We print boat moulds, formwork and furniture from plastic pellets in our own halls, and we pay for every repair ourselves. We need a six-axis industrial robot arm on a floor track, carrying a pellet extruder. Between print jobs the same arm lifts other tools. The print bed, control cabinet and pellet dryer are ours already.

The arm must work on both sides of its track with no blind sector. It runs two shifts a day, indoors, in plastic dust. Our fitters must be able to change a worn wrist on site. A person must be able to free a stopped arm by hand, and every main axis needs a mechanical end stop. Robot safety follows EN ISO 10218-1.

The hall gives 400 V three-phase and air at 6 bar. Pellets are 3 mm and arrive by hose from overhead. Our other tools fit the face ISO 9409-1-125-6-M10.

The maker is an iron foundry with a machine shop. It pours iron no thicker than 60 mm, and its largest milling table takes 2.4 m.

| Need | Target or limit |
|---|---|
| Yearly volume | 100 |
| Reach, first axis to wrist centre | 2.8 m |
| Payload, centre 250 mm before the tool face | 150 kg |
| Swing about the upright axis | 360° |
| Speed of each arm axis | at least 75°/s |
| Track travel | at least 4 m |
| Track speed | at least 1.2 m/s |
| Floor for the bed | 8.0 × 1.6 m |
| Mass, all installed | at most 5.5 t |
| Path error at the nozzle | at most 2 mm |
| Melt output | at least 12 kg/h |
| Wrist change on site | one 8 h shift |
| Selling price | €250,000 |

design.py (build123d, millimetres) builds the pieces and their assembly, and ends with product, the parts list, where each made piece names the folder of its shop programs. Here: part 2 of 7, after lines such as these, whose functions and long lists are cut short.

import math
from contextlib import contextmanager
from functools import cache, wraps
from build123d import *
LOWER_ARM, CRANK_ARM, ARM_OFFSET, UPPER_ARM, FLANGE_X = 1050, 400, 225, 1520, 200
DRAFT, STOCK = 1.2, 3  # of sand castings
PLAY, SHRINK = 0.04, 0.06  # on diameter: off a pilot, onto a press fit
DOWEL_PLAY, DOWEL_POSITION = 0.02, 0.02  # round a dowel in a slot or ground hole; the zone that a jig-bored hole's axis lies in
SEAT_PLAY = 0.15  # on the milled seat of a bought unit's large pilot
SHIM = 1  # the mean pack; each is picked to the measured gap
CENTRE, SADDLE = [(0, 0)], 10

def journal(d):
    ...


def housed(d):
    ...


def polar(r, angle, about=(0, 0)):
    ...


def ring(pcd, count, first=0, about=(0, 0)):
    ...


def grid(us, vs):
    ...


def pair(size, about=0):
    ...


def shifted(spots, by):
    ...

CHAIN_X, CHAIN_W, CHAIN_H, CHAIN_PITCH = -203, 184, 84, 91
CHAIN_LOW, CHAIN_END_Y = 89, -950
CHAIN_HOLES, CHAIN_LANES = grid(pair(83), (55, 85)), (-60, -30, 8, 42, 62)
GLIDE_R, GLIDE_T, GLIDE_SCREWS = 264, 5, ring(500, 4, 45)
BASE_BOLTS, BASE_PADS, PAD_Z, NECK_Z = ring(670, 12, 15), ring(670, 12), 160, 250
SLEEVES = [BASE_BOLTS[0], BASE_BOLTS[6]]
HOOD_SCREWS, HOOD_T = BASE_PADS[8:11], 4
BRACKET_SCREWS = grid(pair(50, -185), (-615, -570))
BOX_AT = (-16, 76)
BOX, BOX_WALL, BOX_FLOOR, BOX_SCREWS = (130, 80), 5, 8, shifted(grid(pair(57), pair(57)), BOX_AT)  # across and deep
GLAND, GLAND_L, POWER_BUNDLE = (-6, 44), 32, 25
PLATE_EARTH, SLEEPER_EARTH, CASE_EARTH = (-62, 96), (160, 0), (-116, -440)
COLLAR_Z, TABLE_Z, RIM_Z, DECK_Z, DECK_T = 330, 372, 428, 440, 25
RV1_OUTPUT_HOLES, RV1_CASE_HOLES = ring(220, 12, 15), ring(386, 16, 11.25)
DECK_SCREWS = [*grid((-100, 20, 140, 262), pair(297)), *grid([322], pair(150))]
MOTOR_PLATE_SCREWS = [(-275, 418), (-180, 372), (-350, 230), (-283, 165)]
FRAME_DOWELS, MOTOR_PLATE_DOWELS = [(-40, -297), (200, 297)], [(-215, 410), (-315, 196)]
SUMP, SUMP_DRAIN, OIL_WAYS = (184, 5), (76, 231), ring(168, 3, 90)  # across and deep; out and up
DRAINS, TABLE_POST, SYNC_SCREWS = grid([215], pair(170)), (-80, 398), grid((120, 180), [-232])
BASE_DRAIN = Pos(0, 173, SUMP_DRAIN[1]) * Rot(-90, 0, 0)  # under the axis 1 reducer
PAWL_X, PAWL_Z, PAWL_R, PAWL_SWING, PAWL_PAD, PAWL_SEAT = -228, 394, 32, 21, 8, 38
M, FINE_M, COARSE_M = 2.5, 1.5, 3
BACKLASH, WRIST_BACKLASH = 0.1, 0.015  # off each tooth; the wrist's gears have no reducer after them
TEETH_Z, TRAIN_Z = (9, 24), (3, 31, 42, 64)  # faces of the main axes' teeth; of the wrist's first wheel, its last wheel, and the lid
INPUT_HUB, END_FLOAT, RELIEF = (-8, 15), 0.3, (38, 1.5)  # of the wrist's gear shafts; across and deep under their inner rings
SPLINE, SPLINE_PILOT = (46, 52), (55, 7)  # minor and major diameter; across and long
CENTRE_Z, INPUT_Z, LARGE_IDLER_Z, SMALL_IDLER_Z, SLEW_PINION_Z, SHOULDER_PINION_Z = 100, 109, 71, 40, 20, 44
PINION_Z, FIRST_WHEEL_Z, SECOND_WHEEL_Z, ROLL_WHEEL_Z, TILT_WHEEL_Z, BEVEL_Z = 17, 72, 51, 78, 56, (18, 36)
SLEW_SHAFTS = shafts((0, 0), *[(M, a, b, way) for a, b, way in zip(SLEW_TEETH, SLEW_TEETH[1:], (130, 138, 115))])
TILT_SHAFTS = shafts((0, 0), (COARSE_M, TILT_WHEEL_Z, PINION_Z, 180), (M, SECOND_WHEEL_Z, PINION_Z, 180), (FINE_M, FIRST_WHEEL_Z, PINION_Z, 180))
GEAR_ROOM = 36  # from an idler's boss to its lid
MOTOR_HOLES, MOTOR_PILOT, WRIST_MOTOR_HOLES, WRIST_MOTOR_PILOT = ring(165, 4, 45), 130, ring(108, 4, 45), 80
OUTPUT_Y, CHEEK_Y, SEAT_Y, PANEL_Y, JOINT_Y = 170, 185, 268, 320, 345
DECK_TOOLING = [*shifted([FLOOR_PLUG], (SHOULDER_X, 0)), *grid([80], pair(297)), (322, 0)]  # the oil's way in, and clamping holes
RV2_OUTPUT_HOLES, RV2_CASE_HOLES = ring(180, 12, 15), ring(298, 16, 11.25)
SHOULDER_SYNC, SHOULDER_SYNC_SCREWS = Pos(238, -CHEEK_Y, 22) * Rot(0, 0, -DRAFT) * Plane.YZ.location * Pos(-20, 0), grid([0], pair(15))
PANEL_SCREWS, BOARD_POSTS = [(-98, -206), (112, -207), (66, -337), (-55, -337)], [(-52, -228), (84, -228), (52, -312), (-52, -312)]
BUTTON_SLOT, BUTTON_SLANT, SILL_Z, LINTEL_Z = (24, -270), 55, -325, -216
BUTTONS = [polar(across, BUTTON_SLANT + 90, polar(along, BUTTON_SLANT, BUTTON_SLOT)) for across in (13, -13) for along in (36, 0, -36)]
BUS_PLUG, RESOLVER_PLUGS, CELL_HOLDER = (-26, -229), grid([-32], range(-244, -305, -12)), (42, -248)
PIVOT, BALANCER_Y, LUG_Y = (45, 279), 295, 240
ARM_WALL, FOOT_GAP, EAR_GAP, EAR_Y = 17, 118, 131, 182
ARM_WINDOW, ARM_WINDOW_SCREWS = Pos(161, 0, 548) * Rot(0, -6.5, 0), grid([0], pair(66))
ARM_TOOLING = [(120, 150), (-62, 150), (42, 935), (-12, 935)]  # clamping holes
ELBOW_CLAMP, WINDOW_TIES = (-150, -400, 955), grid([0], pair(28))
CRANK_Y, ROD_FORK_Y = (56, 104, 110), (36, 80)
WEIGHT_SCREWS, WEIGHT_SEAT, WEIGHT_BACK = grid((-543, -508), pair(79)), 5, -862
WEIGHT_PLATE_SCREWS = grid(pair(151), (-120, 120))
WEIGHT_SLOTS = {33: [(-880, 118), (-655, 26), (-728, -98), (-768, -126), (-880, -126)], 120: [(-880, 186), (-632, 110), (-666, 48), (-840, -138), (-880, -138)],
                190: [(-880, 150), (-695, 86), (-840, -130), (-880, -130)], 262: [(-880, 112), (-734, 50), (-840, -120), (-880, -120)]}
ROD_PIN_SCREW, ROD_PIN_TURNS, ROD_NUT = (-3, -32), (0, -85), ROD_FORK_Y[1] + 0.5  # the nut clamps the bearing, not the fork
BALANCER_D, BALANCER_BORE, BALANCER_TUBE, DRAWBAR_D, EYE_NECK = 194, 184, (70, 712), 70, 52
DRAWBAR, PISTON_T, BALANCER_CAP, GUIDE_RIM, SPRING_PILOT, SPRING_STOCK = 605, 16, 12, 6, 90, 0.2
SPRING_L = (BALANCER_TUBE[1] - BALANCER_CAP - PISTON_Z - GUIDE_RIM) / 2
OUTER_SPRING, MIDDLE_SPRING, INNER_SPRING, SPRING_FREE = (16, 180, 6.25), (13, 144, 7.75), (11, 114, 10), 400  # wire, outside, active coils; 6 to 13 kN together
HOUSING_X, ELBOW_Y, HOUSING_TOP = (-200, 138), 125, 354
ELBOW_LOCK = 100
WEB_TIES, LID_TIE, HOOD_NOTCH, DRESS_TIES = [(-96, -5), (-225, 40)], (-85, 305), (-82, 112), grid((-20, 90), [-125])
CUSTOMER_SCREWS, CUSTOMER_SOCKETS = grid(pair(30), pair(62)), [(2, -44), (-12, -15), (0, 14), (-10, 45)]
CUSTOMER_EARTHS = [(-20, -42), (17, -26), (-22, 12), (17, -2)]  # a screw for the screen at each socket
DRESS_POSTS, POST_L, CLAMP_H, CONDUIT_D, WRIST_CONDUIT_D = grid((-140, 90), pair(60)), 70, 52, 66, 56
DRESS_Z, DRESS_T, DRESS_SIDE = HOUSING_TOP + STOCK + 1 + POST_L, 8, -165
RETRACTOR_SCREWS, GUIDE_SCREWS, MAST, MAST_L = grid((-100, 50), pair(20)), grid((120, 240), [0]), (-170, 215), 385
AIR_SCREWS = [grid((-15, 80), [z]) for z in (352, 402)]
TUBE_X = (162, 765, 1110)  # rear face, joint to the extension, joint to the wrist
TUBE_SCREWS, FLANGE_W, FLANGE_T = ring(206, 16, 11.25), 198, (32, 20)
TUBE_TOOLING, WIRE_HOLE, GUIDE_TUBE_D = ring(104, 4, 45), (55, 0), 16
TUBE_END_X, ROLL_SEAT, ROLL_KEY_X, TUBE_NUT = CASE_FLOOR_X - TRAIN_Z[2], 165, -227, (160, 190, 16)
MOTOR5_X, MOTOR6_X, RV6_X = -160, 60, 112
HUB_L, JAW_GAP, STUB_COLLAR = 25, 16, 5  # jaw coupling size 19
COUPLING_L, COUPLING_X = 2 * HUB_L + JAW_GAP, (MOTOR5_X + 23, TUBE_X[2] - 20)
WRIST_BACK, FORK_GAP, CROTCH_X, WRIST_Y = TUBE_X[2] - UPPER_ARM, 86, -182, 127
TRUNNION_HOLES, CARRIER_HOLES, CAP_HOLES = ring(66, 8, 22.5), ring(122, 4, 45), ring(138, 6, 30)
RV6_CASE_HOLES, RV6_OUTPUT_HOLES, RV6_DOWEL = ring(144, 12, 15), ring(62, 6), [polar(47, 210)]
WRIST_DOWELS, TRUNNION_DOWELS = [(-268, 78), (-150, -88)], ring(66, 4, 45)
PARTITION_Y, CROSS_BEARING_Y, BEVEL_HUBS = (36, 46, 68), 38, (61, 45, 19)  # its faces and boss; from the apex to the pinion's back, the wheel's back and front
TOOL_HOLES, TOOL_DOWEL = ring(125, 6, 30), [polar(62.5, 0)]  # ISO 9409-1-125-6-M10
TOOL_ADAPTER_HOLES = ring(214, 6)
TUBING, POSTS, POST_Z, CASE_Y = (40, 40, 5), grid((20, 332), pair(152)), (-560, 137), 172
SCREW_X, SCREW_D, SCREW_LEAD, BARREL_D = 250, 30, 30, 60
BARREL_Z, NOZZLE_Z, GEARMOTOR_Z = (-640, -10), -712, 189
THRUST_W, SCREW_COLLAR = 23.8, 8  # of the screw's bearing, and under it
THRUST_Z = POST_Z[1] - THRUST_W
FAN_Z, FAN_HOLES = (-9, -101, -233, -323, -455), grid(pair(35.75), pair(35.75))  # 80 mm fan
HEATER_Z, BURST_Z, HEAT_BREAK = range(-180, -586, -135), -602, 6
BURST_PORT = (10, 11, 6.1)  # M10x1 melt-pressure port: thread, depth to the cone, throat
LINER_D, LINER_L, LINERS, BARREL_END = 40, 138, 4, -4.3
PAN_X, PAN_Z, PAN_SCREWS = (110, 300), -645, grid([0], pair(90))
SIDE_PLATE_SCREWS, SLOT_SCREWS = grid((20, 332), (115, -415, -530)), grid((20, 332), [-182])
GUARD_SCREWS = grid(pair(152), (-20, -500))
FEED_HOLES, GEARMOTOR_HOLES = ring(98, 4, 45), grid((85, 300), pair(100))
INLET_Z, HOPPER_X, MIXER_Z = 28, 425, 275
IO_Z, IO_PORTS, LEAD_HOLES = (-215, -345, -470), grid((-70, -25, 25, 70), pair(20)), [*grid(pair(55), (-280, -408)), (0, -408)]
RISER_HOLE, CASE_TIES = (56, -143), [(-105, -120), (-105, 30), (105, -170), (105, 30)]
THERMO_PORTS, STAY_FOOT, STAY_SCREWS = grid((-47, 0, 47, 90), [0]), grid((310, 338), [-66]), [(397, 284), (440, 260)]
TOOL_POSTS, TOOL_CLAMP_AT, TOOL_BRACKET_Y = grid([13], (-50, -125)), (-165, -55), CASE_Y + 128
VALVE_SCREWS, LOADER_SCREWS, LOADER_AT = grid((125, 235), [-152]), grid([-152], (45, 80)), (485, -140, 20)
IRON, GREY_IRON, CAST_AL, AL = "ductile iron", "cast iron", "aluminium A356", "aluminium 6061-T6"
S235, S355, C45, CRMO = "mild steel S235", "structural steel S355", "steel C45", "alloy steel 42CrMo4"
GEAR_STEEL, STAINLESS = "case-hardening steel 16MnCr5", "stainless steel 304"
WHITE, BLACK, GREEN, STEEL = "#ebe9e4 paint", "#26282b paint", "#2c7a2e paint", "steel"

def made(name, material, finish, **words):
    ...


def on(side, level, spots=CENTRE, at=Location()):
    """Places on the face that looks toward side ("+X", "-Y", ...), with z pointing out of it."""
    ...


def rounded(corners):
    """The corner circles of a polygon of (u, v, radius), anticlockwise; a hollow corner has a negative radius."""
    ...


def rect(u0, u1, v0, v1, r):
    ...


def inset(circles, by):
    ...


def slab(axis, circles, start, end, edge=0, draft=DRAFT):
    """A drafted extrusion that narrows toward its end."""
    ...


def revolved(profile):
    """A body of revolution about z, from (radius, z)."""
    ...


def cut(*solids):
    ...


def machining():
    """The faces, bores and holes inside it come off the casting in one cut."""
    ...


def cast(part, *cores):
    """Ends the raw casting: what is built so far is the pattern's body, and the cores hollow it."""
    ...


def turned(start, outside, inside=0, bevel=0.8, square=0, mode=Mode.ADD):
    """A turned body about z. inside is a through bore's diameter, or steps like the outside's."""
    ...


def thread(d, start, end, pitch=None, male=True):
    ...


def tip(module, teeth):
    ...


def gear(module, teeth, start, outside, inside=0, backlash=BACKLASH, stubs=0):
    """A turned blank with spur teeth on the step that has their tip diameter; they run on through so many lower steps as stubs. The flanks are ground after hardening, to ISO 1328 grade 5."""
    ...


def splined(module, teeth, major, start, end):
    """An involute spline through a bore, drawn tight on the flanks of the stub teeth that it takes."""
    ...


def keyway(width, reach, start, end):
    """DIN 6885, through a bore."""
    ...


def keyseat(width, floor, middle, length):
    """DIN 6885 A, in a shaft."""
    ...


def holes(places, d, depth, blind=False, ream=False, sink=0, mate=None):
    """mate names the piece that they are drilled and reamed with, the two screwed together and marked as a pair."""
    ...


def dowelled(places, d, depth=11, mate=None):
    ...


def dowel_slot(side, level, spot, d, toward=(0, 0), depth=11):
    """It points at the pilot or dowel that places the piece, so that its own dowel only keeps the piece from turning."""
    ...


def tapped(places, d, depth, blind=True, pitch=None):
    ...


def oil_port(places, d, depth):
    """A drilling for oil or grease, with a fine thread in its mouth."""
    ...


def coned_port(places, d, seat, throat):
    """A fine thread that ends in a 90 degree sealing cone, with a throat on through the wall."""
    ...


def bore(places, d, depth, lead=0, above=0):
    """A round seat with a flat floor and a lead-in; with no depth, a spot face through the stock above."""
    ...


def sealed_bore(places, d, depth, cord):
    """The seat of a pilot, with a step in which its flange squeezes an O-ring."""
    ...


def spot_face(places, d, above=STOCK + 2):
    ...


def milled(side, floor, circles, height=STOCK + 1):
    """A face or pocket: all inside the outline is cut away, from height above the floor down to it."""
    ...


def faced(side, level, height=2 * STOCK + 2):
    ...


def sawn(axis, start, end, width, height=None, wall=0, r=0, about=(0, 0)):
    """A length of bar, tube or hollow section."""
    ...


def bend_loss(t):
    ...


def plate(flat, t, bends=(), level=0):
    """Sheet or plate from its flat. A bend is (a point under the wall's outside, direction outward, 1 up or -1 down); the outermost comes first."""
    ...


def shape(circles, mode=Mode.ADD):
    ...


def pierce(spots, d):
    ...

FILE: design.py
@made("Terminal box", AL, "aluminium")
def make_terminal_box():
    """It shuts in the power socket's terminals and the earth stud, IP54. Its rim is set in sealant, and its screws earth it."""
    side, depth = BOX
    with BuildPart() as part:
        sawn("X", *pair(side / 2, BOX_AT[0]), side, depth, about=(BOX_AT[1], -depth / 2))
        milled("+Z", BOX_FLOOR - depth, shifted(rect(*pair(side / 2 - BOX_WALL), *pair(side / 2 - BOX_WALL), 28), BOX_AT), depth - BOX_FLOOR)
        tapped(on("+Z", 0, BOX_SCREWS), 5, 12)
        bore(on("-Z", -depth, [GLAND]), 40.5, BOX_FLOOR + 1)
    return part.part


@made("Glide plate", "acetal (POM)", "white plastic")
def make_glide_plate():
    """The floor of the base, on which the cable coil of axis 1 slides."""
    with BuildPart() as part:
        with BuildSketch(mode=Mode.PRIVATE) as flat:
            Circle(GLIDE_R)
        plate(flat, GLIDE_T)
        holes(on("+Z", GLIDE_T, GLIDE_SCREWS), 5.5, GLIDE_T, sink=11.2)
    return part.part


CHAIN_END_SCREWS = shifted(CHAIN_HOLES, (CHAIN_X, CHAIN_END_Y))


@made("Chain bracket", S235, "#6b6864 paint")
def make_chain_bracket():
    with BuildPart() as part:
        with BuildSketch(mode=Mode.PRIVATE) as flat:
            shape(rect(*pair(CHAIN_W / 2 + 4, CHAIN_X), CHAIN_END_Y + 44, -555, 8))
            pierce(BRACKET_SCREWS + CHAIN_END_SCREWS, 6.6)
        plate(flat, HOOD_T, level=PAD_Z + HOOD_T)
    return part.part


@made("Cable tube", S355, "zinc steel")
def make_cable_tube():
    with BuildPart() as part:
        turned(214, [(110 + SHRINK, NECK_Z - SUMP[1]), (116, NECK_Z - 1), (110, DECK_Z + DECK_T)], 96, bevel=2)
    return part.part


@made("Stop pawl", S355, WHITE)
def make_stop_pawl():
    """It hangs behind the turntable. The base's lug swings it against the pad on either side of its pocket, so that axis 1 stops just past 180 degrees both ways.
    In a runaway it bends at 125 kN, well before its pin yields, takes up the arm's 4 kJ, and is then replaced."""
    with BuildPart() as part:
        with BuildSketch(mode=Mode.PRIVATE) as flat:
            SlotCenterPoint((0, -35), (0, 0), 2 * PAWL_R)
            shape([(0, -70, PAWL_R), (0, -164, 16)])
            pierce(CENTRE, 32.6)
        plate(flat, 25, level=1)
    return part.part


@made("Stop pin", CRMO, STEEL)
def make_stop_pin():
    with BuildPart() as part:
        turned(-PAWL_SEAT, [(32 + SHRINK, 27)], bevel=1)
        tapped(on("+Z", 27), 10, 18)
    return part.part


@made("Deck plate", S355, WHITE)
def make_deck_plate():
    """The lid of the axis 1 gear case, in one piece under frame and motor plate. It holds the seal and the upper ends of the idler pins."""
    thick = DECK_Z - RIM_Z
    with BuildPart() as part:
        with BuildSketch(mode=Mode.PRIVATE) as flat:
            shape(inset(TABLE_RIM, 1))
            pierce(CENTRE, 124)
            pierce(SLEW_SHAFTS[3:], 64)
            pierce(DECK_SCREWS, 17.5)
        plate(flat, thick, level=RIM_Z)
        bore(on("-Z", RIM_Z), 130, thick + 0.5, lead=1)
        bore(on("-Z", RIM_Z, SLEW_SHAFTS[1:3]), 25, 9, lead=1)
        holes(on("+Z", DECK_Z, DECK_TOOLING), 8.5, thick)
        holes(on("+Z", DECK_Z, MOTOR_PLATE_SCREWS), 11, thick)
        holes(on("+Z", DECK_Z, FRAME_DOWELS + MOTOR_PLATE_DOWELS), 10, thick + 1, ream=True, mate="Turntable")
    return part.part


@made("Shoulder sync plate", S235, WHITE)
def make_shoulder_sync_plate():
    with BuildPart() as part:
        with BuildSketch(mode=Mode.PRIVATE) as flat:
            shape(rect(-12, 32, -26, 26, 3))
            shape(rect(24, 40, -1.5, 1.5, 1), Mode.SUBTRACT)
            pierce(SHOULDER_SYNC_SCREWS, 6.6)
        plate(flat, 3)
    return part.part


@made("Sync plate", S235, WHITE)
def make_sync_plate():
    wall = 255
    with BuildPart() as part:
        with BuildSketch(mode=Mode.PRIVATE) as flat:
            shape(rect(98, 202, 220, wall + 62, 4))
            pierce([(x, -y) for x, y in SYNC_SCREWS], 6.6)
            pierce(grid((110, 120, 180, 190), [wall + 22]), 5)
            with Locations((124, wall + 40)):
                SlotOverall(12, 5, mode=Mode.SUBTRACT)
        plate(flat, 3, [((0, wall), 90, 1)])
    return part.part


@made("Motor plate", S355, WHITE)
def make_motor_plate():
    motor = SLEW_SHAFTS[3:]
    with BuildPart() as part:
        with BuildSketch(mode=Mode.PRIVATE) as flat:
            shape(rounded([(-167, 206.6, 8), (-167, 372, 20), *TABLE_EAR, (-255, 112.7, 8)]))
            pierce(motor, 64)
        plate(flat, DECK_T, level=DECK_Z)
        sealed_bore(on("+Z", DECK_Z + DECK_T, motor), MOTOR_PILOT, 4, 2)
        dowelled(on("-Z", DECK_Z, MOTOR_PLATE_DOWELS), 10, 16)
        tapped(on("+Z", DECK_Z + DECK_T, shifted(MOTOR_HOLES, motor[0])), 10, 16)
        holes(on("+Z", DECK_Z + DECK_T, MOTOR_PLATE_SCREWS), 11, DECK_T)
    return part.part


def panel(slotted):
    with BuildPart() as part:
        with BuildSketch(mode=Mode.PRIVATE) as flat:
            shape(rounded([(-111, -197, 8), (132, -197, 8), (76, -347, 8), (-68, -347, 8), (-68, -262, 10), (-111, -235, 8)]))
            pierce(PANEL_SCREWS, 6.6)
            pierce(BOARD_POSTS, 7.1)
            if slotted:
                with Locations(BUTTON_SLOT):
                    SlotOverall(128, 54, rotation=BUTTON_SLANT, mode=Mode.SUBTRACT)
        plate(flat, 3)
    return part.part


@made("Brake panel", S235, WHITE)
def make_brake_panel():
    return panel(slotted=True)


@made("Button seal", "rubber NBR", "black rubber")
def make_button_seal():
    """It closes the panel's slot, grips the buttons and flexes as they are pressed."""
    with BuildPart() as part:
        with BuildSketch(mode=Mode.PRIVATE) as flat:
            with Locations(BUTTON_SLOT):
                SlotOverall(140, 66, rotation=BUTTON_SLANT)
            with Locations((0, (SILL_Z + LINTEL_Z) / 2)):
                Rectangle(200, LINTEL_Z - SILL_Z - 0.4, mode=Mode.INTERSECT)
            pierce(BUTTONS, 7.6)
        plate(flat, 2, level=-2)
    return part.part


@made("Brake button", AL, "aluminium")
def make_brake_button():
    with BuildPart() as part:
        turned(-5.5, [(12, -2), (8, 2.5)], bevel=0.6)
    return part.part


@made("Board panel", S235, WHITE)
def make_board_panel():
    return panel(slotted=False)


BOARD_OUTLINE = [(-60, -220), (90, -220), (94, -230), (60, -314), (54, -320), (-60, -320)]


def board(pegs=()):
    with BuildPart() as part:
        with BuildSketch():
            Polygon(*BOARD_OUTLINE[::-1], align=None)
            pierce(BOARD_POSTS, 4.3)
            if pegs:
                pierce(pegs, 3.2)
        extrude(amount=1.6)
    return part.part


@made("Brake release board", "FR4", "black plastic")
def make_brake_release_board():
    return board()


@made("Measurement board", "FR4", "green plastic")
def make_measurement_board():
    return board(shifted(grid(pair(8.5), [0]), CELL_HOLDER))


@made("Clamp post", C45, WHITE)
def make_clamp_post():
    with BuildPart() as part:
        turned(-30, [(10, -3), (7.5, 0), (18, POST_L)])
        thread(10, -30, -3)
        tapped(on("+Z", POST_L), 10, 20)
        holes(on("+X", 9, [(0, 25)]), 6, 18)
    return part.part


# ================================================================ gears of the main axes
@made("Idler pin", CRMO, STEEL)
def make_idler_pin():
    with BuildPart() as part:
        turned(-16, [(20 + SHRINK, 0), (32, 6), (journal(25), 27), (25 - PLAY, GEAR_ROOM + 8)])
    return part.part


@made("Idler spacer", C45, STEEL)
def make_idler_spacer():
    with BuildPart() as part:
        turned(26.6, [(32, GEAR_ROOM)], 25.1, bevel=0.4)
    return part.part


def idler(teeth):
    with BuildPart() as part:
        gear(M, teeth, 6, [(66, TEETH_Z[0]), (tip(M, teeth), TEETH_Z[1]), (66, 30)], [(housed(52), 26.6), (46, 30)])
    return part.part


@made("Large idler", GEAR_STEEL, STEEL)
def make_large_idler():
    return idler(LARGE_IDLER_Z)


@made("Small idler", GEAR_STEEL, STEEL)
def make_small_idler():
    return idler(SMALL_IDLER_Z)


def motor_pinion(teeth, shoulder):
    start = TEETH_Z[0] - 1
    with BuildPart() as part:
        gear(M, teeth, start, [(tip(M, teeth), TEETH_Z[1] + 1), (40, shoulder)], 24 - SHRINK / 2)
        keyway(8, 15.3, start, shoulder)
    return part.part


@made("Slew pinion", GEAR_STEEL, STEEL)
def make_slew_pinion():
    return motor_pinion(SLEW_PINION_Z, 41 + DECK_Z - RIM_Z)


@made("Shoulder pinion", GEAR_STEEL, STEEL)
def make_shoulder_pinion():
    return motor_pinion(SHOULDER_PINION_Z, 41)


@made("Input wheel", GEAR_STEEL, STEEL)
def make_input_wheel():
    """Dished and pierced, because its inertia counts 6561 times at the joint."""
    with BuildPart() as part:
        gear(M, INPUT_Z, INPUT_HUB[0], [(56, TEETH_Z[0]), (tip(M, INPUT_Z), TEETH_Z[1])], [(32, INPUT_HUB[1]), (244, TEETH_Z[1])])
        keyway(10, 19.3, *INPUT_HUB)
        holes(on("-Z", TEETH_Z[0], ring(180, 8)), 40, INPUT_HUB[1] - TEETH_Z[0])
    return part.part


# ================================================================ shoulder, elbow and rod
@made("Crank stub", CRMO, STEEL)
def make_crank_stub():
    """It is pressed to the floor of its bore, and the axis 2 reducer stands before its head. Spent grease leaves through it, into the crank's hub."""
    with BuildPart() as part:
        turned(CRANK_Y[2] - 48, [(90 + SHRINK, 160), (99, 168)], 24)
    return part.part


@made("Drive hub", S355, STEEL)
def make_drive_hub():
    with BuildPart() as part:
        turned(102, [(90 - PLAY, CRANK_Y[2]), (journal(220), 164), (232, OUTPUT_Y)], [(70, 164), (125, OUTPUT_Y)])
        holes(on("+Z", OUTPUT_Y, RV2_OUTPUT_HOLES), 17.5, OUTPUT_Y - CRANK_Y[2])
    return part.part


@made("Rod pin", CRMO, WHITE)
def make_rod_pin():
    with BuildPart() as part:
        turned(-92, [(40, 11.5), (50 - PLAY, ROD_FORK_Y[1]), (80, 88)], 20, bevel=1.2)
        thread(40, -92, -76, 1.5)
        holes(on("+Z", 88, [ROD_PIN_SCREW]), 9, 8)
    return part.part


@made("Rod sleeve", C45, STEEL)
def make_rod_sleeve():
    with BuildPart() as part:
        turned(11.5, [(50 - PLAY, ROD_NUT)], 40.1)
    return part.part


EYE_SEAT = (BALANCER_Y - 11.5, BALANCER_Y + 11)


@made("Elbow shaft", CRMO, WHITE)
def make_elbow_shaft():
    """It is pressed home to its shoulder before the bearing goes on."""
    with BuildPart() as part:
        turned(68, [(80 + SHRINK, ELBOW_Y), (journal(90), 168), (87, 172), (90, 192), (84, 50, 272), (50, EYE_SEAT[0]), (40, EYE_SEAT[1])])
        thread(90, 192, 172, 2)
        holes(on("+X", 40, [(0, ELBOW_LOCK)]), 10.5, 6, blind=True)
        tapped(on("+Z", EYE_SEAT[1]), 16, 24)
    return part.part


@made("Elbow nut", C45, WHITE)
def make_elbow_nut():
    """The two set the preload of the elbow's taper bearings; the outer seal runs on the collar."""
    with BuildPart() as part:
        turned(170, [(100, 184), (118, 192)], 90)
        thread(90, 170, 192, 2, male=False)
        holes(on("+Z", 192, ring(107, 4, 45)), 6, 5, blind=True)
    return part.part


@made("Balancer pin", CRMO, WHITE)
def make_balancer_pin():
    with BuildPart() as part:
        turned(CHEEK_Y + 1, [(42 + SHRINK, LUG_Y), (64, 268), (50, EYE_SEAT[0]), (40, EYE_SEAT[1])])
        tapped(on("-Z", CHEEK_Y + 1), 10, 20)
        tapped(on("+Z", EYE_SEAT[1]), 16, 24)
    return part.part


@made("Pivot cap", C45, WHITE)
def make_pivot_cap():
    with BuildPart() as part:
        turned(-20, [(16, -4), (13, 0), (50, 10), (82, 19.5), (62, 21)], bevel=1.2)
        thread(16, -20, -4)
        bore(on("+Z", 21, ring(84, 4, 45)), 12, 6)
    return part.part


@made("Counterweight plate", S235, WHITE)
def make_counterweight_plate():  # closes the slabs' slots
    side = [(300, -158, 10), (300, 104, 10), (110, 212, 10), (44, 212, 6), (44, 134, 6)]
    with BuildPart() as part:
        with BuildSketch(mode=Mode.PRIVATE) as flat:
            shape(rounded([*side, *[(-y, z, r) for y, z, r in side[::-1]]]))
        plate(flat, 10)
        holes(on("-Z", 0, WEIGHT_PLATE_SCREWS), 11, 10, sink=22.4)
    return part.part


def weight_slab(k):
    """Each is slid into its own cored slot, and bedded there in epoxy."""
    with BuildPart() as part:
        with BuildSketch(mode=Mode.PRIVATE) as flat:
            shape(inset(rounded([(*corner, 6) for corner in list(WEIGHT_SLOTS.values())[k]]), 3))
            split(bisect_by=Plane.YZ.offset(WEIGHT_BACK))
        plate(flat, 25, level=-12.5)
    return part.part


@made("Neck slab", S235, WHITE)
def make_neck_slab():
    return weight_slab(0)


@made("Root slab", S235, WHITE)
def make_root_slab():
    return weight_slab(1)


@made("Wing slab", S235, WHITE)
def make_wing_slab():
    return weight_slab(2)


@made("Tip slab", S235, WHITE)
def make_tip_slab():
    return weight_slab(3)


@made("Arm window cover", S235, WHITE)
def make_arm_window_cover():
    with BuildPart() as part:
        with BuildSketch(mode=Mode.PRIVATE) as flat:
            SlotOverall(156, 112, rotation=90)
            pierce(ARM_WINDOW_SCREWS, 6.6)
        plate(flat, 6)
        tapped(on("-Z", 0, WINDOW_TIES), 6, 6, blind=False)
    return part.part


@made("Conduit bracket", S355, WHITE)
def make_conduit_bracket():
    wall, t = ELBOW_CLAMP[0], 10
    reach = wall + bend_loss(t) + ELBOW_CLAMP[1] + EAR_Y - 30
    with BuildPart() as part:
        with BuildSketch(mode=Mode.PRIVATE) as flat:
            shape(rounded([(62, 915, 8), (62, 955, 8), (-60, 955, 20), (-110, 990, 10), (reach, 990, 8), (reach, 915, 8)]))
        plate(flat, t, [((wall, 0), 180, 1)])
        holes(on("+Z", t, ARM_TOOLING[2:]), 11, t, sink=22.4)
        tapped(on("-X", wall, [(ELBOW_CLAMP[2], -ELBOW_CLAMP[1] - EAR_Y)]), 10, t, blind=False)
    return part.part


# ================================================================ balancer, along z from its upper eye
HEAD_SCREWS = [Rot(0, 0, 60 * k) * on("+X", BALANCER_D / 2, [(0, 82)])[0] for k in range(6)]


@made("Balancer tube", S355, WHITE)
def make_balancer_tube():
    with BuildPart() as part:
        sawn("Z", *BALANCER_TUBE, BALANCER_D, wall=(BALANCER_D - BALANCER_BORE) / 2)
        holes(HEAD_SCREWS, 8.4, 6)
    return part.part


@made("Balancer head", S355, WHITE)
def make_balancer_head():
    with BuildPart() as part:
        turned(EYE_NECK, [(84, 62), (BALANCER_D, BALANCER_TUBE[0]), (BALANCER_BORE - 0.5, 92)], [(0, 72), (50, 92)], bevel=1.5)
        tapped([place * Pos(0, 0, -5.25) for place in HEAD_SCREWS], 8, 18)
        holes(on("-Z", 62, [polar(70, 30)]), 4, 30)
    return part.part


@made("Balancer cap", S355, WHITE)
def make_balancer_cap():
    with BuildPart() as part:
        turned(BALANCER_TUBE[1] - BALANCER_CAP, [(BALANCER_BORE - 0.2, BALANCER_TUBE[1])], 80, bevel=1.5)
    return part.part


@made("Balancer bush", "phosphor bronze", "bronze")
def make_balancer_bush():
    with BuildPart() as part:
        turned(BALANCER_TUBE[1] - 28, [(SPRING_PILOT, BALANCER_TUBE[1] - BALANCER_CAP), (80 + SHRINK, BALANCER_TUBE[1])], DRAWBAR_D + 0.2)
    return part.part


@made("Balancer eye", S355, WHITE)
def make_balancer_eye():
    with BuildPart() as part:
        with BuildSketch(mode=Mode.PRIVATE) as flat:
            shape([(0, 0, 50), (22, EYE_NECK - 6, 6), (-22, EYE_NECK - 6, 6)])
            pierce(CENTRE, 62)
        plate(flat, 40, level=-20)
        bore(on("+Z", 20), housed(80), 31.5, lead=1)
        bore(on("+Z", -11.5), 70, 9)
    return part.part


@made("Drawbar", S355, "blackened steel")
def make_drawbar():
    with BuildPart() as part:
        sawn("Z", 0, DRAWBAR, DRAWBAR_D)
        tapped(on("-Z", 0), 20, 36)
    return part.part


@made("Balancer piston", GREY_IRON, STEEL)
def make_balancer_piston():
    with BuildPart() as part:
        turned(-PISTON_T, [(BALANCER_BORE - 1.6, 0), (SPRING_PILOT, 12)], [(21, 0), (DRAWBAR_D + 0.2, 12)], bevel=1.5)
    return part.part


@made("Spring guide", "acetal (POM)", "white plastic")
def make_spring_guide():
    with BuildPart() as part:
        turned(-30, [(SPRING_PILOT, -GUIDE_RIM / 2), (BALANCER_BORE - 3, GUIDE_RIM / 2), (SPRING_PILOT, 30)], DRAWBAR_D + 0.3, bevel=1)
    return part.part


def coil(wire, outside, _):  # the room that it takes as fitted
    with BuildPart() as part:
        with BuildSketch(Plane.XY.offset(SPRING_STOCK)):
            Circle(outside / 2)
            Circle(outside / 2 - wire, mode=Mode.SUBTRACT)
        extrude(amount=SPRING_L)
    return part.part


@made("Outer spring", "spring steel", "blackened steel")
def make_outer_spring():
    return coil(*OUTER_SPRING)


@made("Middle spring", "spring steel", "blackened steel")
def make_middle_spring():  # wound the other way, so that it can't catch in its neighbours
    return coil(*MIDDLE_SPRING)


@made("Inner spring", "spring steel", "blackened steel")
def make_inner_spring():
    return coil(*INNER_SPRING)


# ================================================================ axes 4 to 6
@made("Tube shaft", S355, WHITE)
def make_tube_shaft():
    """The rear bearing slides on it and overhangs its step by 2, so that the nut preloads the pair through the roll wheel."""
    d, _, high = TUBE_NUT
    rear, front = HOUSING_X
    with BuildPart() as part:
        turned(TUBE_END_X, [(d, TUBE_END_X + high - 2), (d - 3, TUBE_END_X + high + 2), (ROLL_SEAT + 0.1, rear - 4), (180, front - 24), (journal(180), front), (186, 142), (228, TUBE_X[0]), (159.8, TUBE_X[0] + 5)],
               [(140, -210), (136, TUBE_X[0] + 5)])
        thread(d, TUBE_END_X, TUBE_END_X + high - 2, 2)
        keyseat(16, ROLL_SEAT / 2 - 6, ROLL_KEY_X, 40)
        holes(on("-Z", 142, TUBE_SCREWS), 9, 20, sink=17.9)
    return part.part


@made("Tube nut", C45, "blackened steel")
def make_tube_nut():
    d, outside, high = TUBE_NUT
    with BuildPart() as part:
        turned(0, [(outside, high)], d)
        thread(d, 0, high, 2, male=False)
        holes(on("+Z", high, ring((d + outside) / 2, 6)), 8, 8, blind=True)
    return part.part


def wrist_gear(module, teeth, start, outside, inside=0, stubs=0):
    """The centres are fixed. Each mesh has a pinion of its own, whose flanks are ground to the measured centre distance, for 0.03 of play at the tightest spot."""
    gear(module, teeth, start, outside, inside, WRIST_BACKLASH, stubs)


@made("Roll wheel", GEAR_STEEL, STEEL)
def make_roll_wheel():
    """It goes on warm over its key, and the nut sets the bearings before it cools. The tapped holes take a puller."""
    top = TRAIN_Z[2]
    with BuildPart() as part:
        wrist_gear(COARSE_M, ROLL_WHEEL_Z, -19, [(190, 2), (tip(COARSE_M, ROLL_WHEEL_Z), top)], [(ROLL_SEAT, top - TUBE_NUT[2]), (TUBE_NUT[1] + 4, top)])
        keyway(16, ROLL_SEAT / 2 + 4.3, -19, top - TUBE_NUT[2])
        tapped(on("+Z", top, ring(208, 3, 60)), 8, 12)
    return part.part


@made("Motor cup", C45, STEEL)
def make_motor_cup():
    with BuildPart() as part:
        turned(-16, [(135, 54), (140.08, MOTOR5_X - TUBE_END_X), (150, 152)], [(WRIST_MOTOR_PILOT, 0), (128, 152)])
        tapped(on("-Z", -16, WRIST_MOTOR_HOLES), 6, 16, blind=False)
        holes(on("-Z", -16, [WIRE_HOLE]), GUIDE_TUBE_D + 0.5, 16)
    return part.part


@made("Guide tube", AL, "aluminium")
def make_guide_tube():
    """It keeps the axis 6 cables off the drive shaft, and leads them from the rear hood into the wrist."""
    with BuildPart() as part:
        sawn("Z", MOTOR5_X + 1, TUBE_X[2] + 7, GUIDE_TUBE_D, wall=1, about=WIRE_HOLE)
    return part.part


@made("Pinion shaft", GEAR_STEEL, STEEL)
def make_pinion_shaft():
    low, seat, teeth, lid = TRAIN_Z
    with BuildPart() as part:
        wrist_gear(M, PINION_Z, -13.5, [(journal(20), 0), (27, low), (30 + SHRINK, seat), (35, teeth), (tip(M, PINION_Z), lid - 1), (27, lid), (journal(20), lid + 13.5)])
    return part.part


@made("Output pinion", GEAR_STEEL, STEEL)
def make_output_pinion():
    """Its teeth run on, cut down, as the pilot and the spline of the second wheel: 480 Nm put 45 MPa on their flanks."""
    *_, teeth, lid = TRAIN_Z
    pilot, length = SPLINE_PILOT
    with BuildPart() as part:
        wrist_gear(COARSE_M, PINION_Z, -13.5, [(journal(20), 0), (27, 2), (tip(COARSE_M, PINION_Z), teeth + 1), (pilot + SHRINK, teeth + length), (SPLINE[1], lid - 1), (27, lid), (journal(20), lid + 13.5)], stubs=2)
    return part.part


@made("First wheel", GEAR_STEEL, STEEL)
def make_first_wheel():
    with BuildPart() as part:
        wrist_gear(FINE_M, FIRST_WHEEL_Z, 0, [(tip(FINE_M, FIRST_WHEEL_Z), TRAIN_Z[1] - TRAIN_Z[0])], 30)
    return part.part


@made("Second wheel", GEAR_STEEL, STEEL)
def make_second_wheel():
    width = TRAIN_Z[3] - TRAIN_Z[2] - 2
    with BuildPart() as part:
        wrist_gear(M, SECOND_WHEEL_Z, 0, [(tip(M, SECOND_WHEEL_Z), width)], [SPLINE_PILOT, (SPLINE[0], width)])
        splined(COARSE_M, PINION_Z, SPLINE[1], 0, width)
    return part.part


@made("Roll pinion", GEAR_STEEL, STEEL)
def make_roll_pinion():
    with BuildPart() as part:
        wrist_gear(FINE_M, PINION_Z, -27, [(16 + PLAY, TRAIN_Z[0]), (tip(FINE_M, PINION_Z), TRAIN_Z[1])])
    return part.part


@made("Drive tube", S355, STEEL)
def make_drive_tube():
    """It floats between two jaw couplings, each with 4 of end play."""
    with BuildPart() as part:
        sawn("Z", COUPLING_X[0] + COUPLING_L + STUB_COLLAR, COUPLING_X[1] - COUPLING_L - STUB_COLLAR, 40, wall=4)
    return part.part


@made("Drive stub", S355, STEEL)
def make_drive_stub():
    with BuildPart() as part:
        turned(-40, [(32 - PLAY, -STUB_COLLAR), (40, 0), (20, HUB_L)])
        keyseat(6, 6.5, HUB_L / 2, 20)
    return part.part


@made("Centring ring", S355, STEEL)
def make_centring_ring():
    with BuildPart() as part:
        turned(-6, [(140 - 2 * PLAY, 5.8)], 128)
    return part.part


BEVEL_BACK = TILT_SHAFTS[3][0] - BEVEL_HUBS[0] - SHIM


@made("Bevel carrier", S355, STEEL)
def make_bevel_carrier():
    with BuildPart() as part:
        turned(WRIST_BACK - 5, [(140 - 2 * PLAY, WRIST_BACK + 8), (60, BEVEL_BACK)], [(housed(47), WRIST_BACK + 9), (40, BEVEL_BACK - 14), (housed(47), BEVEL_BACK)])
        holes(on("-Z", WRIST_BACK - 5, CARRIER_HOLES), 6.6, 13, sink=13.4)
        holes(on("-Z", WRIST_BACK - 5, [WIRE_HOLE]), GUIDE_TUBE_D + 1, 13, sink=19)
    return part.part


@made("Bevel shaft", CRMO, STEEL)
def make_bevel_shaft():
    end = COUPLING_X[1] - UPPER_ARM - HUB_L
    with BuildPart() as part:
        turned(end, [(20, WRIST_BACK - 9), (27, WRIST_BACK - 5), (20, BEVEL_BACK + 26)])
        keyseat(6, 6.5, end + HUB_L / 2, 20)
    return part.part


CROSS_KEY_Z, CROSS_NUT_Y = sum(BEVEL_HUBS[1:]) / 2 - WRIST_Y, CROSS_BEARING_Y + 14


@made("Cross shaft", GEAR_STEEL, STEEL)
def make_cross_shaft():
    """Its nut clamps far bearing, sleeve, keyed bevel wheel, shim, spacer and near bearing against the pinion."""
    nut_face = -WRIST_Y - CROSS_NUT_Y
    with BuildPart() as part:
        wrist_gear(FINE_M, PINION_Z, nut_face - 8, [(17, nut_face - 1), (15.4, nut_face + 2), (20 - PLAY / 2, -16), (journal(20), 0), (tip(FINE_M, PINION_Z), TRAIN_Z[1])])
        thread(17, nut_face - 8, nut_face - 1, 1)
        keyseat(6, 6.5, CROSS_KEY_Z, 20)
    return part.part


def cross_spacer(start, end):
    with BuildPart() as part:
        turned(start, [(27, end)], 20.5, bevel=0.4)
    return part.part


@made("Bevel spacer", S355, STEEL)
def make_bevel_spacer():
    return cross_spacer(BEVEL_HUBS[1] + SHIM, WRIST_Y - 14)


@made("Bevel sleeve", S355, STEEL)
def make_bevel_sleeve():
    return cross_spacer(-CROSS_BEARING_Y, BEVEL_HUBS[2])


def trunnion(collar):
    return [(44 - PLAY, 82), (journal(90), collar), (99, 130)]


@made("Tilt wheel", GEAR_STEEL, STEEL)
def make_tilt_wheel():
    top = WRIST_Y + TRAIN_Z[2]
    with BuildPart() as part:
        wrist_gear(COARSE_M, TILT_WHEEL_Z, 76, [*trunnion(123), (tip(COARSE_M, TILT_WHEEL_Z), top)])
        holes(on("+Z", top, TRUNNION_HOLES), 11, top - 82)
        dowelled(on("-Z", 82, TRUNNION_DOWELS), 8 + DOWEL_PLAY)
    return part.part


@made("Tilt trunnion", CRMO, STEEL)
def make_tilt_trunnion():
    """The shims behind its collar set the preload of both taper bearings."""
    with BuildPart() as part:
        turned(76, trunnion(123 + SHIM), 36)
        holes(on("+Z", 130, TRUNNION_HOLES), 11, 48)
    return part.part


@made("Motor cap", AL, WHITE)
def make_motor_cap():
    with BuildPart() as part:
        turned(128, [(150, 136), (128, 114, 168)], [(112, 100, 160), (0, 168)], bevel=1.5)
        holes(on("-Z", 128, CAP_HOLES), 5.5, 8)
        tapped(on("+Z", 168), 10, 8, blind=False, pitch=1)
    return part.part


@made("Tool flange", CRMO, "blackened steel")
def make_tool_flange():
    with BuildPart() as part:
        turned(163, [(148, 180), (160, FLANGE_X)], [(112, 166), (24, 181), (80, FLANGE_X)])  # ISO 9409-1-125-6-M10
        holes(on("-Z", 166, RV6_OUTPUT_HOLES), 11, 15)
        dowel_slot("-Z", 166, *RV6_DOWEL, 10)
        tapped(on("+Z", FLANGE_X, TOOL_HOLES), 10, 18)
        holes(on("+Z", FLANGE_X, TOOL_DOWEL), 10, 12, blind=True, ream=True)
    return part.part


@made("Customer plate", S235, WHITE)
def make_customer_plate():
    with BuildPart() as part:
        with BuildSketch(mode=Mode.PRIVATE) as flat:
            RectangleRounded(78, 148, 5)
            pierce(CUSTOMER_SCREWS, 4.5)
        plate(flat, 4)
        tapped(on("+Z", 4, CUSTOMER_SOCKETS), 20, 4, blind=False, pitch=1.5)
        tapped(on("+Z", 4, CUSTOMER_EARTHS), 4, 4, blind=False)
    return part.part

# ================================================================ dress pack
@made("Dress plate", S355, BLACK)
def make_dress_plate():
    def down(z):
        return DRESS_SIDE + bend_loss(DRESS_T) - (DRESS_Z + DRESS_T - z)
    with BuildPart() as part:
        with BuildSketch(mode=Mode.PRIVATE) as flat:
            shape(rounded([(-40, down(332), 8), (112, down(332), 8), (112, 85, 15), (-110, 85, 25), (-145, 240, 15), (-192, 240, 15), (-192, -85, 15), (-40, -85, 20)]))
            pierce(DRESS_POSTS + [MAST], 11)
            pierce(RETRACTOR_SCREWS, 9)
            pierce([(x, down(z)) for row in AIR_SCREWS for x, z in row], 6.6)
        plate(flat, DRESS_T, [((0, DRESS_SIDE), 270, -1)], DRESS_Z)
        tapped(on("+Z", DRESS_Z + DRESS_T, DRESS_TIES), 6, DRESS_T, blind=False)
    return part.part


@made("Hose mast", AL, "aluminium")
def make_hose_mast():
    with BuildPart() as part:
        sawn("Z", 0, MAST_L, 30)
        tapped(on("+Z", MAST_L) + on("-Z", 0), 10, 22)
    return part.part


# ================================================================ extruder
@made("Tool adapter", AL, "black anodised aluminium")
def make_tool_adapter():
    with BuildPart() as part:
        turned(-6, [(80 - PLAY, 0), (250, 20)], 24)  # ISO 9409-1-125-6-M10
        holes(on("+Z", 20, TOOL_HOLES), 11, 20, sink=22.4)
        holes(on("+Z", 20, TOOL_ADAPTER_HOLES), 9, 20)
        dowel_slot("-Z", 0, *TOOL_DOWEL, 10)
    return part.part


@made("Extruder post", AL, "aluminium")
def make_extruder_post():
    with BuildPart() as part:
        sawn("Z", *POST_Z, *TUBING)
        side, guard, loader = ([(0, z) for _, z in spots] for spots in (SIDE_PLATE_SCREWS[:3] + SLOT_SCREWS[:1], GUARD_SCREWS[:2], LOADER_SCREWS))
        spacers = [(POSTS[0][0] - x, z) for x, z in TOOL_POSTS]
        tapped(on("-Y", -20, side) + on("+X", 20, guard + loader) + on("-X", -20, guard), 5, TUBING[2], blind=False)
        holes(on("-Y", -20, spacers), 15.5, TUBING[2] + 1)
        holes(on("+Y", 20, spacers), 9, TUBING[2] + 1)
    return part.part


@made("Extruder cross tube", AL, "aluminium")
def make_extruder_cross_tube():
    with BuildPart() as part:
        sawn("Y", -132, 132, *TUBING)
        tapped(on("-Z", -20, PAN_SCREWS), 5, TUBING[2], blind=False)
    return part.part


@made("Extruder side tube", AL, "aluminium")
def make_extruder_side_tube():
    with BuildPart() as part:
        sawn("X", 40, 312, *TUBING)
    return part.part


@made("Gearmotor rail", AL, "aluminium")
def make_gearmotor_rail():
    with BuildPart() as part:
        sawn("X", 8, 335, *TUBING[:2])
        holes(on("+Z", 20, [(x, 0) for x, _ in GEARMOTOR_HOLES[::2]]), 9, 40)
    return part.part


@made("Extruder top plate", AL, "aluminium")
def make_extruder_top_plate():
    with BuildPart() as part:
        with BuildSketch(mode=Mode.PRIVATE) as flat:
            shape(rect(0, 352, *pair(CASE_Y), 6))
            shape(rect(324, 380, -24, 24, 8), Mode.SUBTRACT)
            pierce([(SCREW_X, 0)], 54)
            pierce([RISER_HOLE], 30)
        plate(flat, 12, level=POST_Z[1])
        holes(on("-Z", POST_Z[1], shifted(FEED_HOLES, (SCREW_X, 0))), 11, 12)
        holes(on("-Z", POST_Z[1], VALVE_SCREWS), 5.5, 12)
        tapped(on("-Z", POST_Z[1], GEARMOTOR_HOLES), 8, 12, blind=False)
        tapped(on("-Z", POST_Z[1], STAY_FOOT), 6, 12, blind=False)
    return part.part


IO_SCREWS = grid(pair(70), IO_Z)


@made("Extruder back plate", AL, "aluminium")
def make_extruder_back_plate():
    with BuildPart() as part:
        with BuildSketch(mode=Mode.PRIVATE) as flat:
            shape(rect(-132, 132, POST_Z[0] + 40, POST_Z[1], 6))
            pierce(LEAD_HOLES, 32)
        plate(flat, 12)
        tapped(on("-Z", 0, TOOL_ADAPTER_HOLES), 8, 12, blind=False)
        holes(on("-Z", 0, IO_SCREWS), 5.5, 12)
        tapped(on("+Z", 12, CASE_TIES), 6, 12, blind=False)
        tapped(on("-Z", 0, [CASE_EARTH]), 4, 12, blind=False)
    return part.part


def side_plate(clamped):
    with BuildSketch() as grille:
        for radius in (38, 28, 18):
            Circle(radius)
            Circle(radius - 7, mode=Mode.SUBTRACT)
        for angle in (30, 90, 150):
            Rectangle(80, 3, rotation=angle, mode=Mode.SUBTRACT)
    with BuildPart() as part:
        with BuildSketch(mode=Mode.PRIVATE) as flat:
            shape(rounded([(-6, -660, 3), (278, -660, 3), (356, -568, 3), (356, POST_Z[1], 3), (-6, POST_Z[1], 3)]))
            with Locations(*grid([SCREW_X], FAN_Z)):
                add(grille.sketch, mode=Mode.SUBTRACT)
            with Locations(*grid((20, 175, 332), [-176])):
                SlotOverall(42, 24, rotation=90, mode=Mode.SUBTRACT)
            pierce(grid([SCREW_X], (-167, -389)), 22)
            pierce([spot for z in FAN_Z for spot in shifted(FAN_HOLES, (SCREW_X, z))], 4.5)
            pierce(SIDE_PLATE_SCREWS, 5.5)
            if clamped:
                pierce(TOOL_POSTS, 16)
        plate(flat, 2)
    return part.part


@made("Extruder fan plate", STAINLESS, "stainless steel")
def make_extruder_fan_plate():
    return side_plate(clamped=False)


@made("Extruder vent plate", STAINLESS, "stainless steel")
def make_extruder_vent_plate():
    return side_plate(clamped=True)


@made("Heater guard", AL, "aluminium")
def make_heater_guard():
    with BuildPart() as part:
        with BuildSketch(mode=Mode.PRIVATE) as flat:
            shape(rect(*pair(CASE_Y - 2), POST_Z[0], 0, 4))
            with Locations(*grid(range(-100, 101, 25), (-100, -260, -420))):
                SlotOverall(130, 8, rotation=90, mode=Mode.SUBTRACT)
            pierce(GUARD_SCREWS, 5.5)
        plate(flat, 2)
    return part.part


@made("Nozzle guard", STAINLESS, "stainless steel")
def make_nozzle_guard():
    """A pan between the side plates. It closes the case from below, round the lowest heater band and its terminals."""
    t, (rear, front) = 2, PAN_X
    wall = POST_Z[0] - PAN_Z - bend_loss(t)
    spread = wall - bend_loss(t) + t
    with BuildPart() as part:
        with BuildSketch(mode=Mode.PRIVATE) as flat:
            shape(rect(4 - spread, 350 + spread, *pair(CASE_Y - 2), 4))
            with Locations(*grid([205], (-140, -110, -80, 80, 110, 140))):
                SlotOverall(130, 6, mode=Mode.SUBTRACT)
            pierce([(SCREW_X, 0)], 54)
            pierce(shifted(PAN_SCREWS, (POSTS[0][0] - spread, 0)) + shifted(PAN_SCREWS, (POSTS[2][0] + spread, 0)), 5.5)
        plate(flat, t, [((front + wall, 0), 0, -1), ((rear - wall, 0), 180, -1), ((front, 0), 0, 1), ((rear, 0), 180, 1)], PAN_Z)
    return part.part


@made("Dosing stay", STAINLESS, "stainless steel")
def make_dosing_stay():
    """It carries the dosing unit and the pull of its hoses."""
    t, foot = 5, POST_Z[1] + 12
    toe = foot + bend_loss(t) - 38
    with BuildPart() as part:
        with BuildSketch(mode=Mode.PRIVATE) as flat:
            shape(rounded([(298, toe, 4), (350, toe, 4), (350, 165, 8), (452, 225, 8), (452, 276, 6), (385, 302, 6), (336, 262, 8), (336, 185, 4), (298, 185, 4)]))
            pierce([SPIGOT], 52)
            pierce(STAY_SCREWS + [(x, foot + bend_loss(t) + y + 40) for x, y in STAY_FOOT], 6.6)
        plate(flat, t, [((0, foot), 270, 1)])
    return part.part


@made("Bracket spacer", STAINLESS, "stainless steel")
def make_bracket_spacer():
    with BuildPart() as part:
        sawn("Z", CASE_Y - TUBING[0] + TUBING[2], TOOL_BRACKET_Y - 12, 15, wall=3)
    return part.part


@made("Tool conduit bracket", AL, "aluminium")
def make_tool_conduit_bracket():
    with BuildPart() as part:
        with BuildSketch(mode=Mode.PRIVATE) as flat:
            shape([(*TOOL_POSTS[1], 16), (*TOOL_POSTS[0], 16), (*TOOL_CLAMP_AT, 32)])
            pierce(TOOL_POSTS, 9)
        plate(flat, 12)
        tapped(on("-Z", 0, [TOOL_CLAMP_AT]), 10, 12, blind=False)
    return part.part


INLET = Pos(0, 0, INLET_Z) * Rot(0, 45, 0)


@made("Feed housing", AL, "aluminium")
def make_feed_housing():
    with BuildPart() as part:
        turned(BARREL_Z[1], [(120, POST_Z[1])], [(BARREL_D, -4), (SCREW_D + 1, THRUST_Z - SCREW_COLLAR - 5), (54, THRUST_Z), (62, POST_Z[1])])
        bore(on("+Z", 114, at=INLET), 38.2, 70)
        bore(on("+Z", 44, at=INLET), 28, 38)
        tapped(on("+Z", POST_Z[1], FEED_HOLES) + on("-Z", BARREL_Z[1], FEED_HOLES), 10, 22)
    return part.part


@made("Barrel", CRMO, "blackened steel")
def make_barrel():
    """In one piece with its flange, and neither welded nor quenched. Pilot and flange face are ground true to the reamed bore. Its end stands clear of the feed housing."""
    face, (d, seat, throat) = BARREL_Z[1] - HEAT_BREAK, BURST_PORT
    with BuildPart() as part:
        turned(BARREL_Z[0], [(BARREL_D, face - 16), (120, face), (BARREL_D - PLAY, BARREL_END)])
        holes(on("+Z", BARREL_END), LINER_D, LINERS * LINER_L, ream=True)
        holes(on("-Z", BARREL_Z[0]), SCREW_D, 90, ream=True)
        holes(on("+Z", face, FEED_HOLES), 11, 16)
        tapped(on("-Z", BARREL_Z[0]), 36, 24, pitch=2)
        coned_port(on("-Y", -BARREL_D / 2, [(0, BURST_Z)]), d, seat, throat)
    return part.part


@made("Barrel liner", CRMO, STEEL)
def make_barrel_liner():
    """Hard, and shrunk into the warm barrel end to end."""
    with BuildPart() as part:
        turned(0, [(LINER_D + SHRINK, LINER_L)], SCREW_D, bevel=0.3)  # short enough to be ground inside
    return part.part


@made("Heat break", "phenolic laminate", "#8a5a2b plastic")
def make_heat_break():
    """It keeps the barrel's heat from the feed throat."""
    with BuildPart() as part:
        turned(BARREL_Z[1] - HEAT_BREAK, [(120, BARREL_Z[1])], BARREL_D + 0.4, bevel=0.4)
        holes(on("+Z", BARREL_Z[1], FEED_HOLES), 11, HEAT_BREAK)
    return part.part


@made("Nozzle", "brass C360", "brass")
def make_nozzle():
    seat = BARREL_Z[0]
    with BuildPart() as part:
        turned(NOZZLE_Z, [(18, 50, seat - 30), (50, seat), (32.5, seat + 4), (36, seat + 22)], [(10, seat - 4), (10, 24, seat + 22)], bevel=1.2)
        thread(36, seat + 22, seat + 4, 2)
        holes(on("+X", 25, [(0, seat - 15)]) + on("-X", -25, [(0, seat - 15)]), 6, 6, blind=True)
    return part.part


FEED_PIPE = [(SCREW_X + 44 / math.sqrt(2), 0, INLET_Z + 44 / math.sqrt(2)), (HOPPER_X, 0, INLET_Z + HOPPER_X - SCREW_X), (HOPPER_X, 0, MIXER_Z + 8)]
FEED_PIPE_SIZES = (38, 2, 95)  # outside, wall, bend radius


@made("Feed pipe", STAINLESS, "stainless steel")
def make_feed_pipe():
    d, wall, radius = FEED_PIPE_SIZES
    with BuildPart() as part:
        with BuildLine() as path:
            FilletPolyline(*FEED_PIPE, radius=radius)
        with BuildSketch(Plane(FEED_PIPE[0], z_dir=(1, 0, 1))):
            Circle(d / 2)
            Circle(d / 2 - wall, mode=Mode.SUBTRACT)
        sweep(path=path.line)
    return part.part


# ================================================================ castings of the arm
@made("Base", IRON, WHITE)
def make_base():
    with BuildPart() as part:
        add(revolved([(0, -STOCK), (386, -STOCK), (385, 26), (374, 38), (371, 132), (360, 146), (215, 182), (186, 193), (174, 212), (172, NECK_Z + 4 + STOCK), (0, NECK_Z + 4 + STOCK)]))
        add([Rot(0, 0, 30 * k) * slab("Z", rect(262, 367, -36, 36, 12), 120, PAD_Z + STOCK, draft=3) for k in range(12)])
        add(slab("Z", rect(150, 254, -27, 27, 6), 160, NECK_Z + 4 + STOCK))  # stop lug
        cut(*[Rot(0, 0, 15 + 30 * k) * slab("Z", rect(293, 470, -41, 41, 30), 200, 40 + STOCK, edge=6) for k in range(12)])
        room = revolved([(0, -20), (268, -20), (265, 132), (250, 146), (170, 168), (150, 190), (148, 215), (50, 215), (50, 270), (0, 270)])
        pockets = [Rot(0, 0, 30 * k) * slab("Z", rect(230, 348, -22, 22, 14), -20, 124, edge=8) for k in range(12) if k != 9]
        cable_gate = slab("Z", rect(-32, 32, -420, -230, 14), -20, 118, edge=10)
        cast(part, room.fuse(*pockets, cable_gate))
        with machining():
            faced("-Z", 0)
            faced("+Z", NECK_Z + 4)
            bore(on("+Z", NECK_Z + 4), 280 + SEAT_PLAY, 4, lead=1)
            sealed_bore(on("+Z", NECK_Z), *SUMP, 2)
            bore(on("+Z", NECK_Z - SUMP[1]), 110, 35, lead=1)
            holes(on("+Z", NECK_Z - SUMP[1], [(0, SUMP_DRAIN[0])]), 11, NECK_Z - SUMP[1] - SUMP_DRAIN[1])
            oil_port([BASE_DRAIN], 14, 180 - SUMP_DRAIN[0])
            spot_face(on("+Z", 40, BASE_BOLTS), 38)
            spot_face(on("+Z", PAD_Z, BASE_PADS), 104, above=8)
            holes(on("+Z", 40, BASE_BOLTS), 22, 41)
            bore(on("-Z", 0, SLEEVES), 30, 13, lead=1)
            holes(on("+Z", NECK_Z, RV1_OUTPUT_HOLES), 17.5, 36)
            tapped(on("+Z", PAD_Z, BASE_PADS), 12, 20)
    return part.part


TABLE_FRONT = [(-232, -70, 100), (-125, -190, 30), (-125, -320, 20), (285, -320, 30), (345, -225, 30), (345, 225, 30), (285, 320, 30)]
TABLE_EAR = [(-180, 432, 25), (-372, 432, 25), (-372, 222, 25)]
TABLE_RIM = rounded([*TABLE_FRONT, (-150, 320, 20), *TABLE_EAR, (-252, 110, 60)])
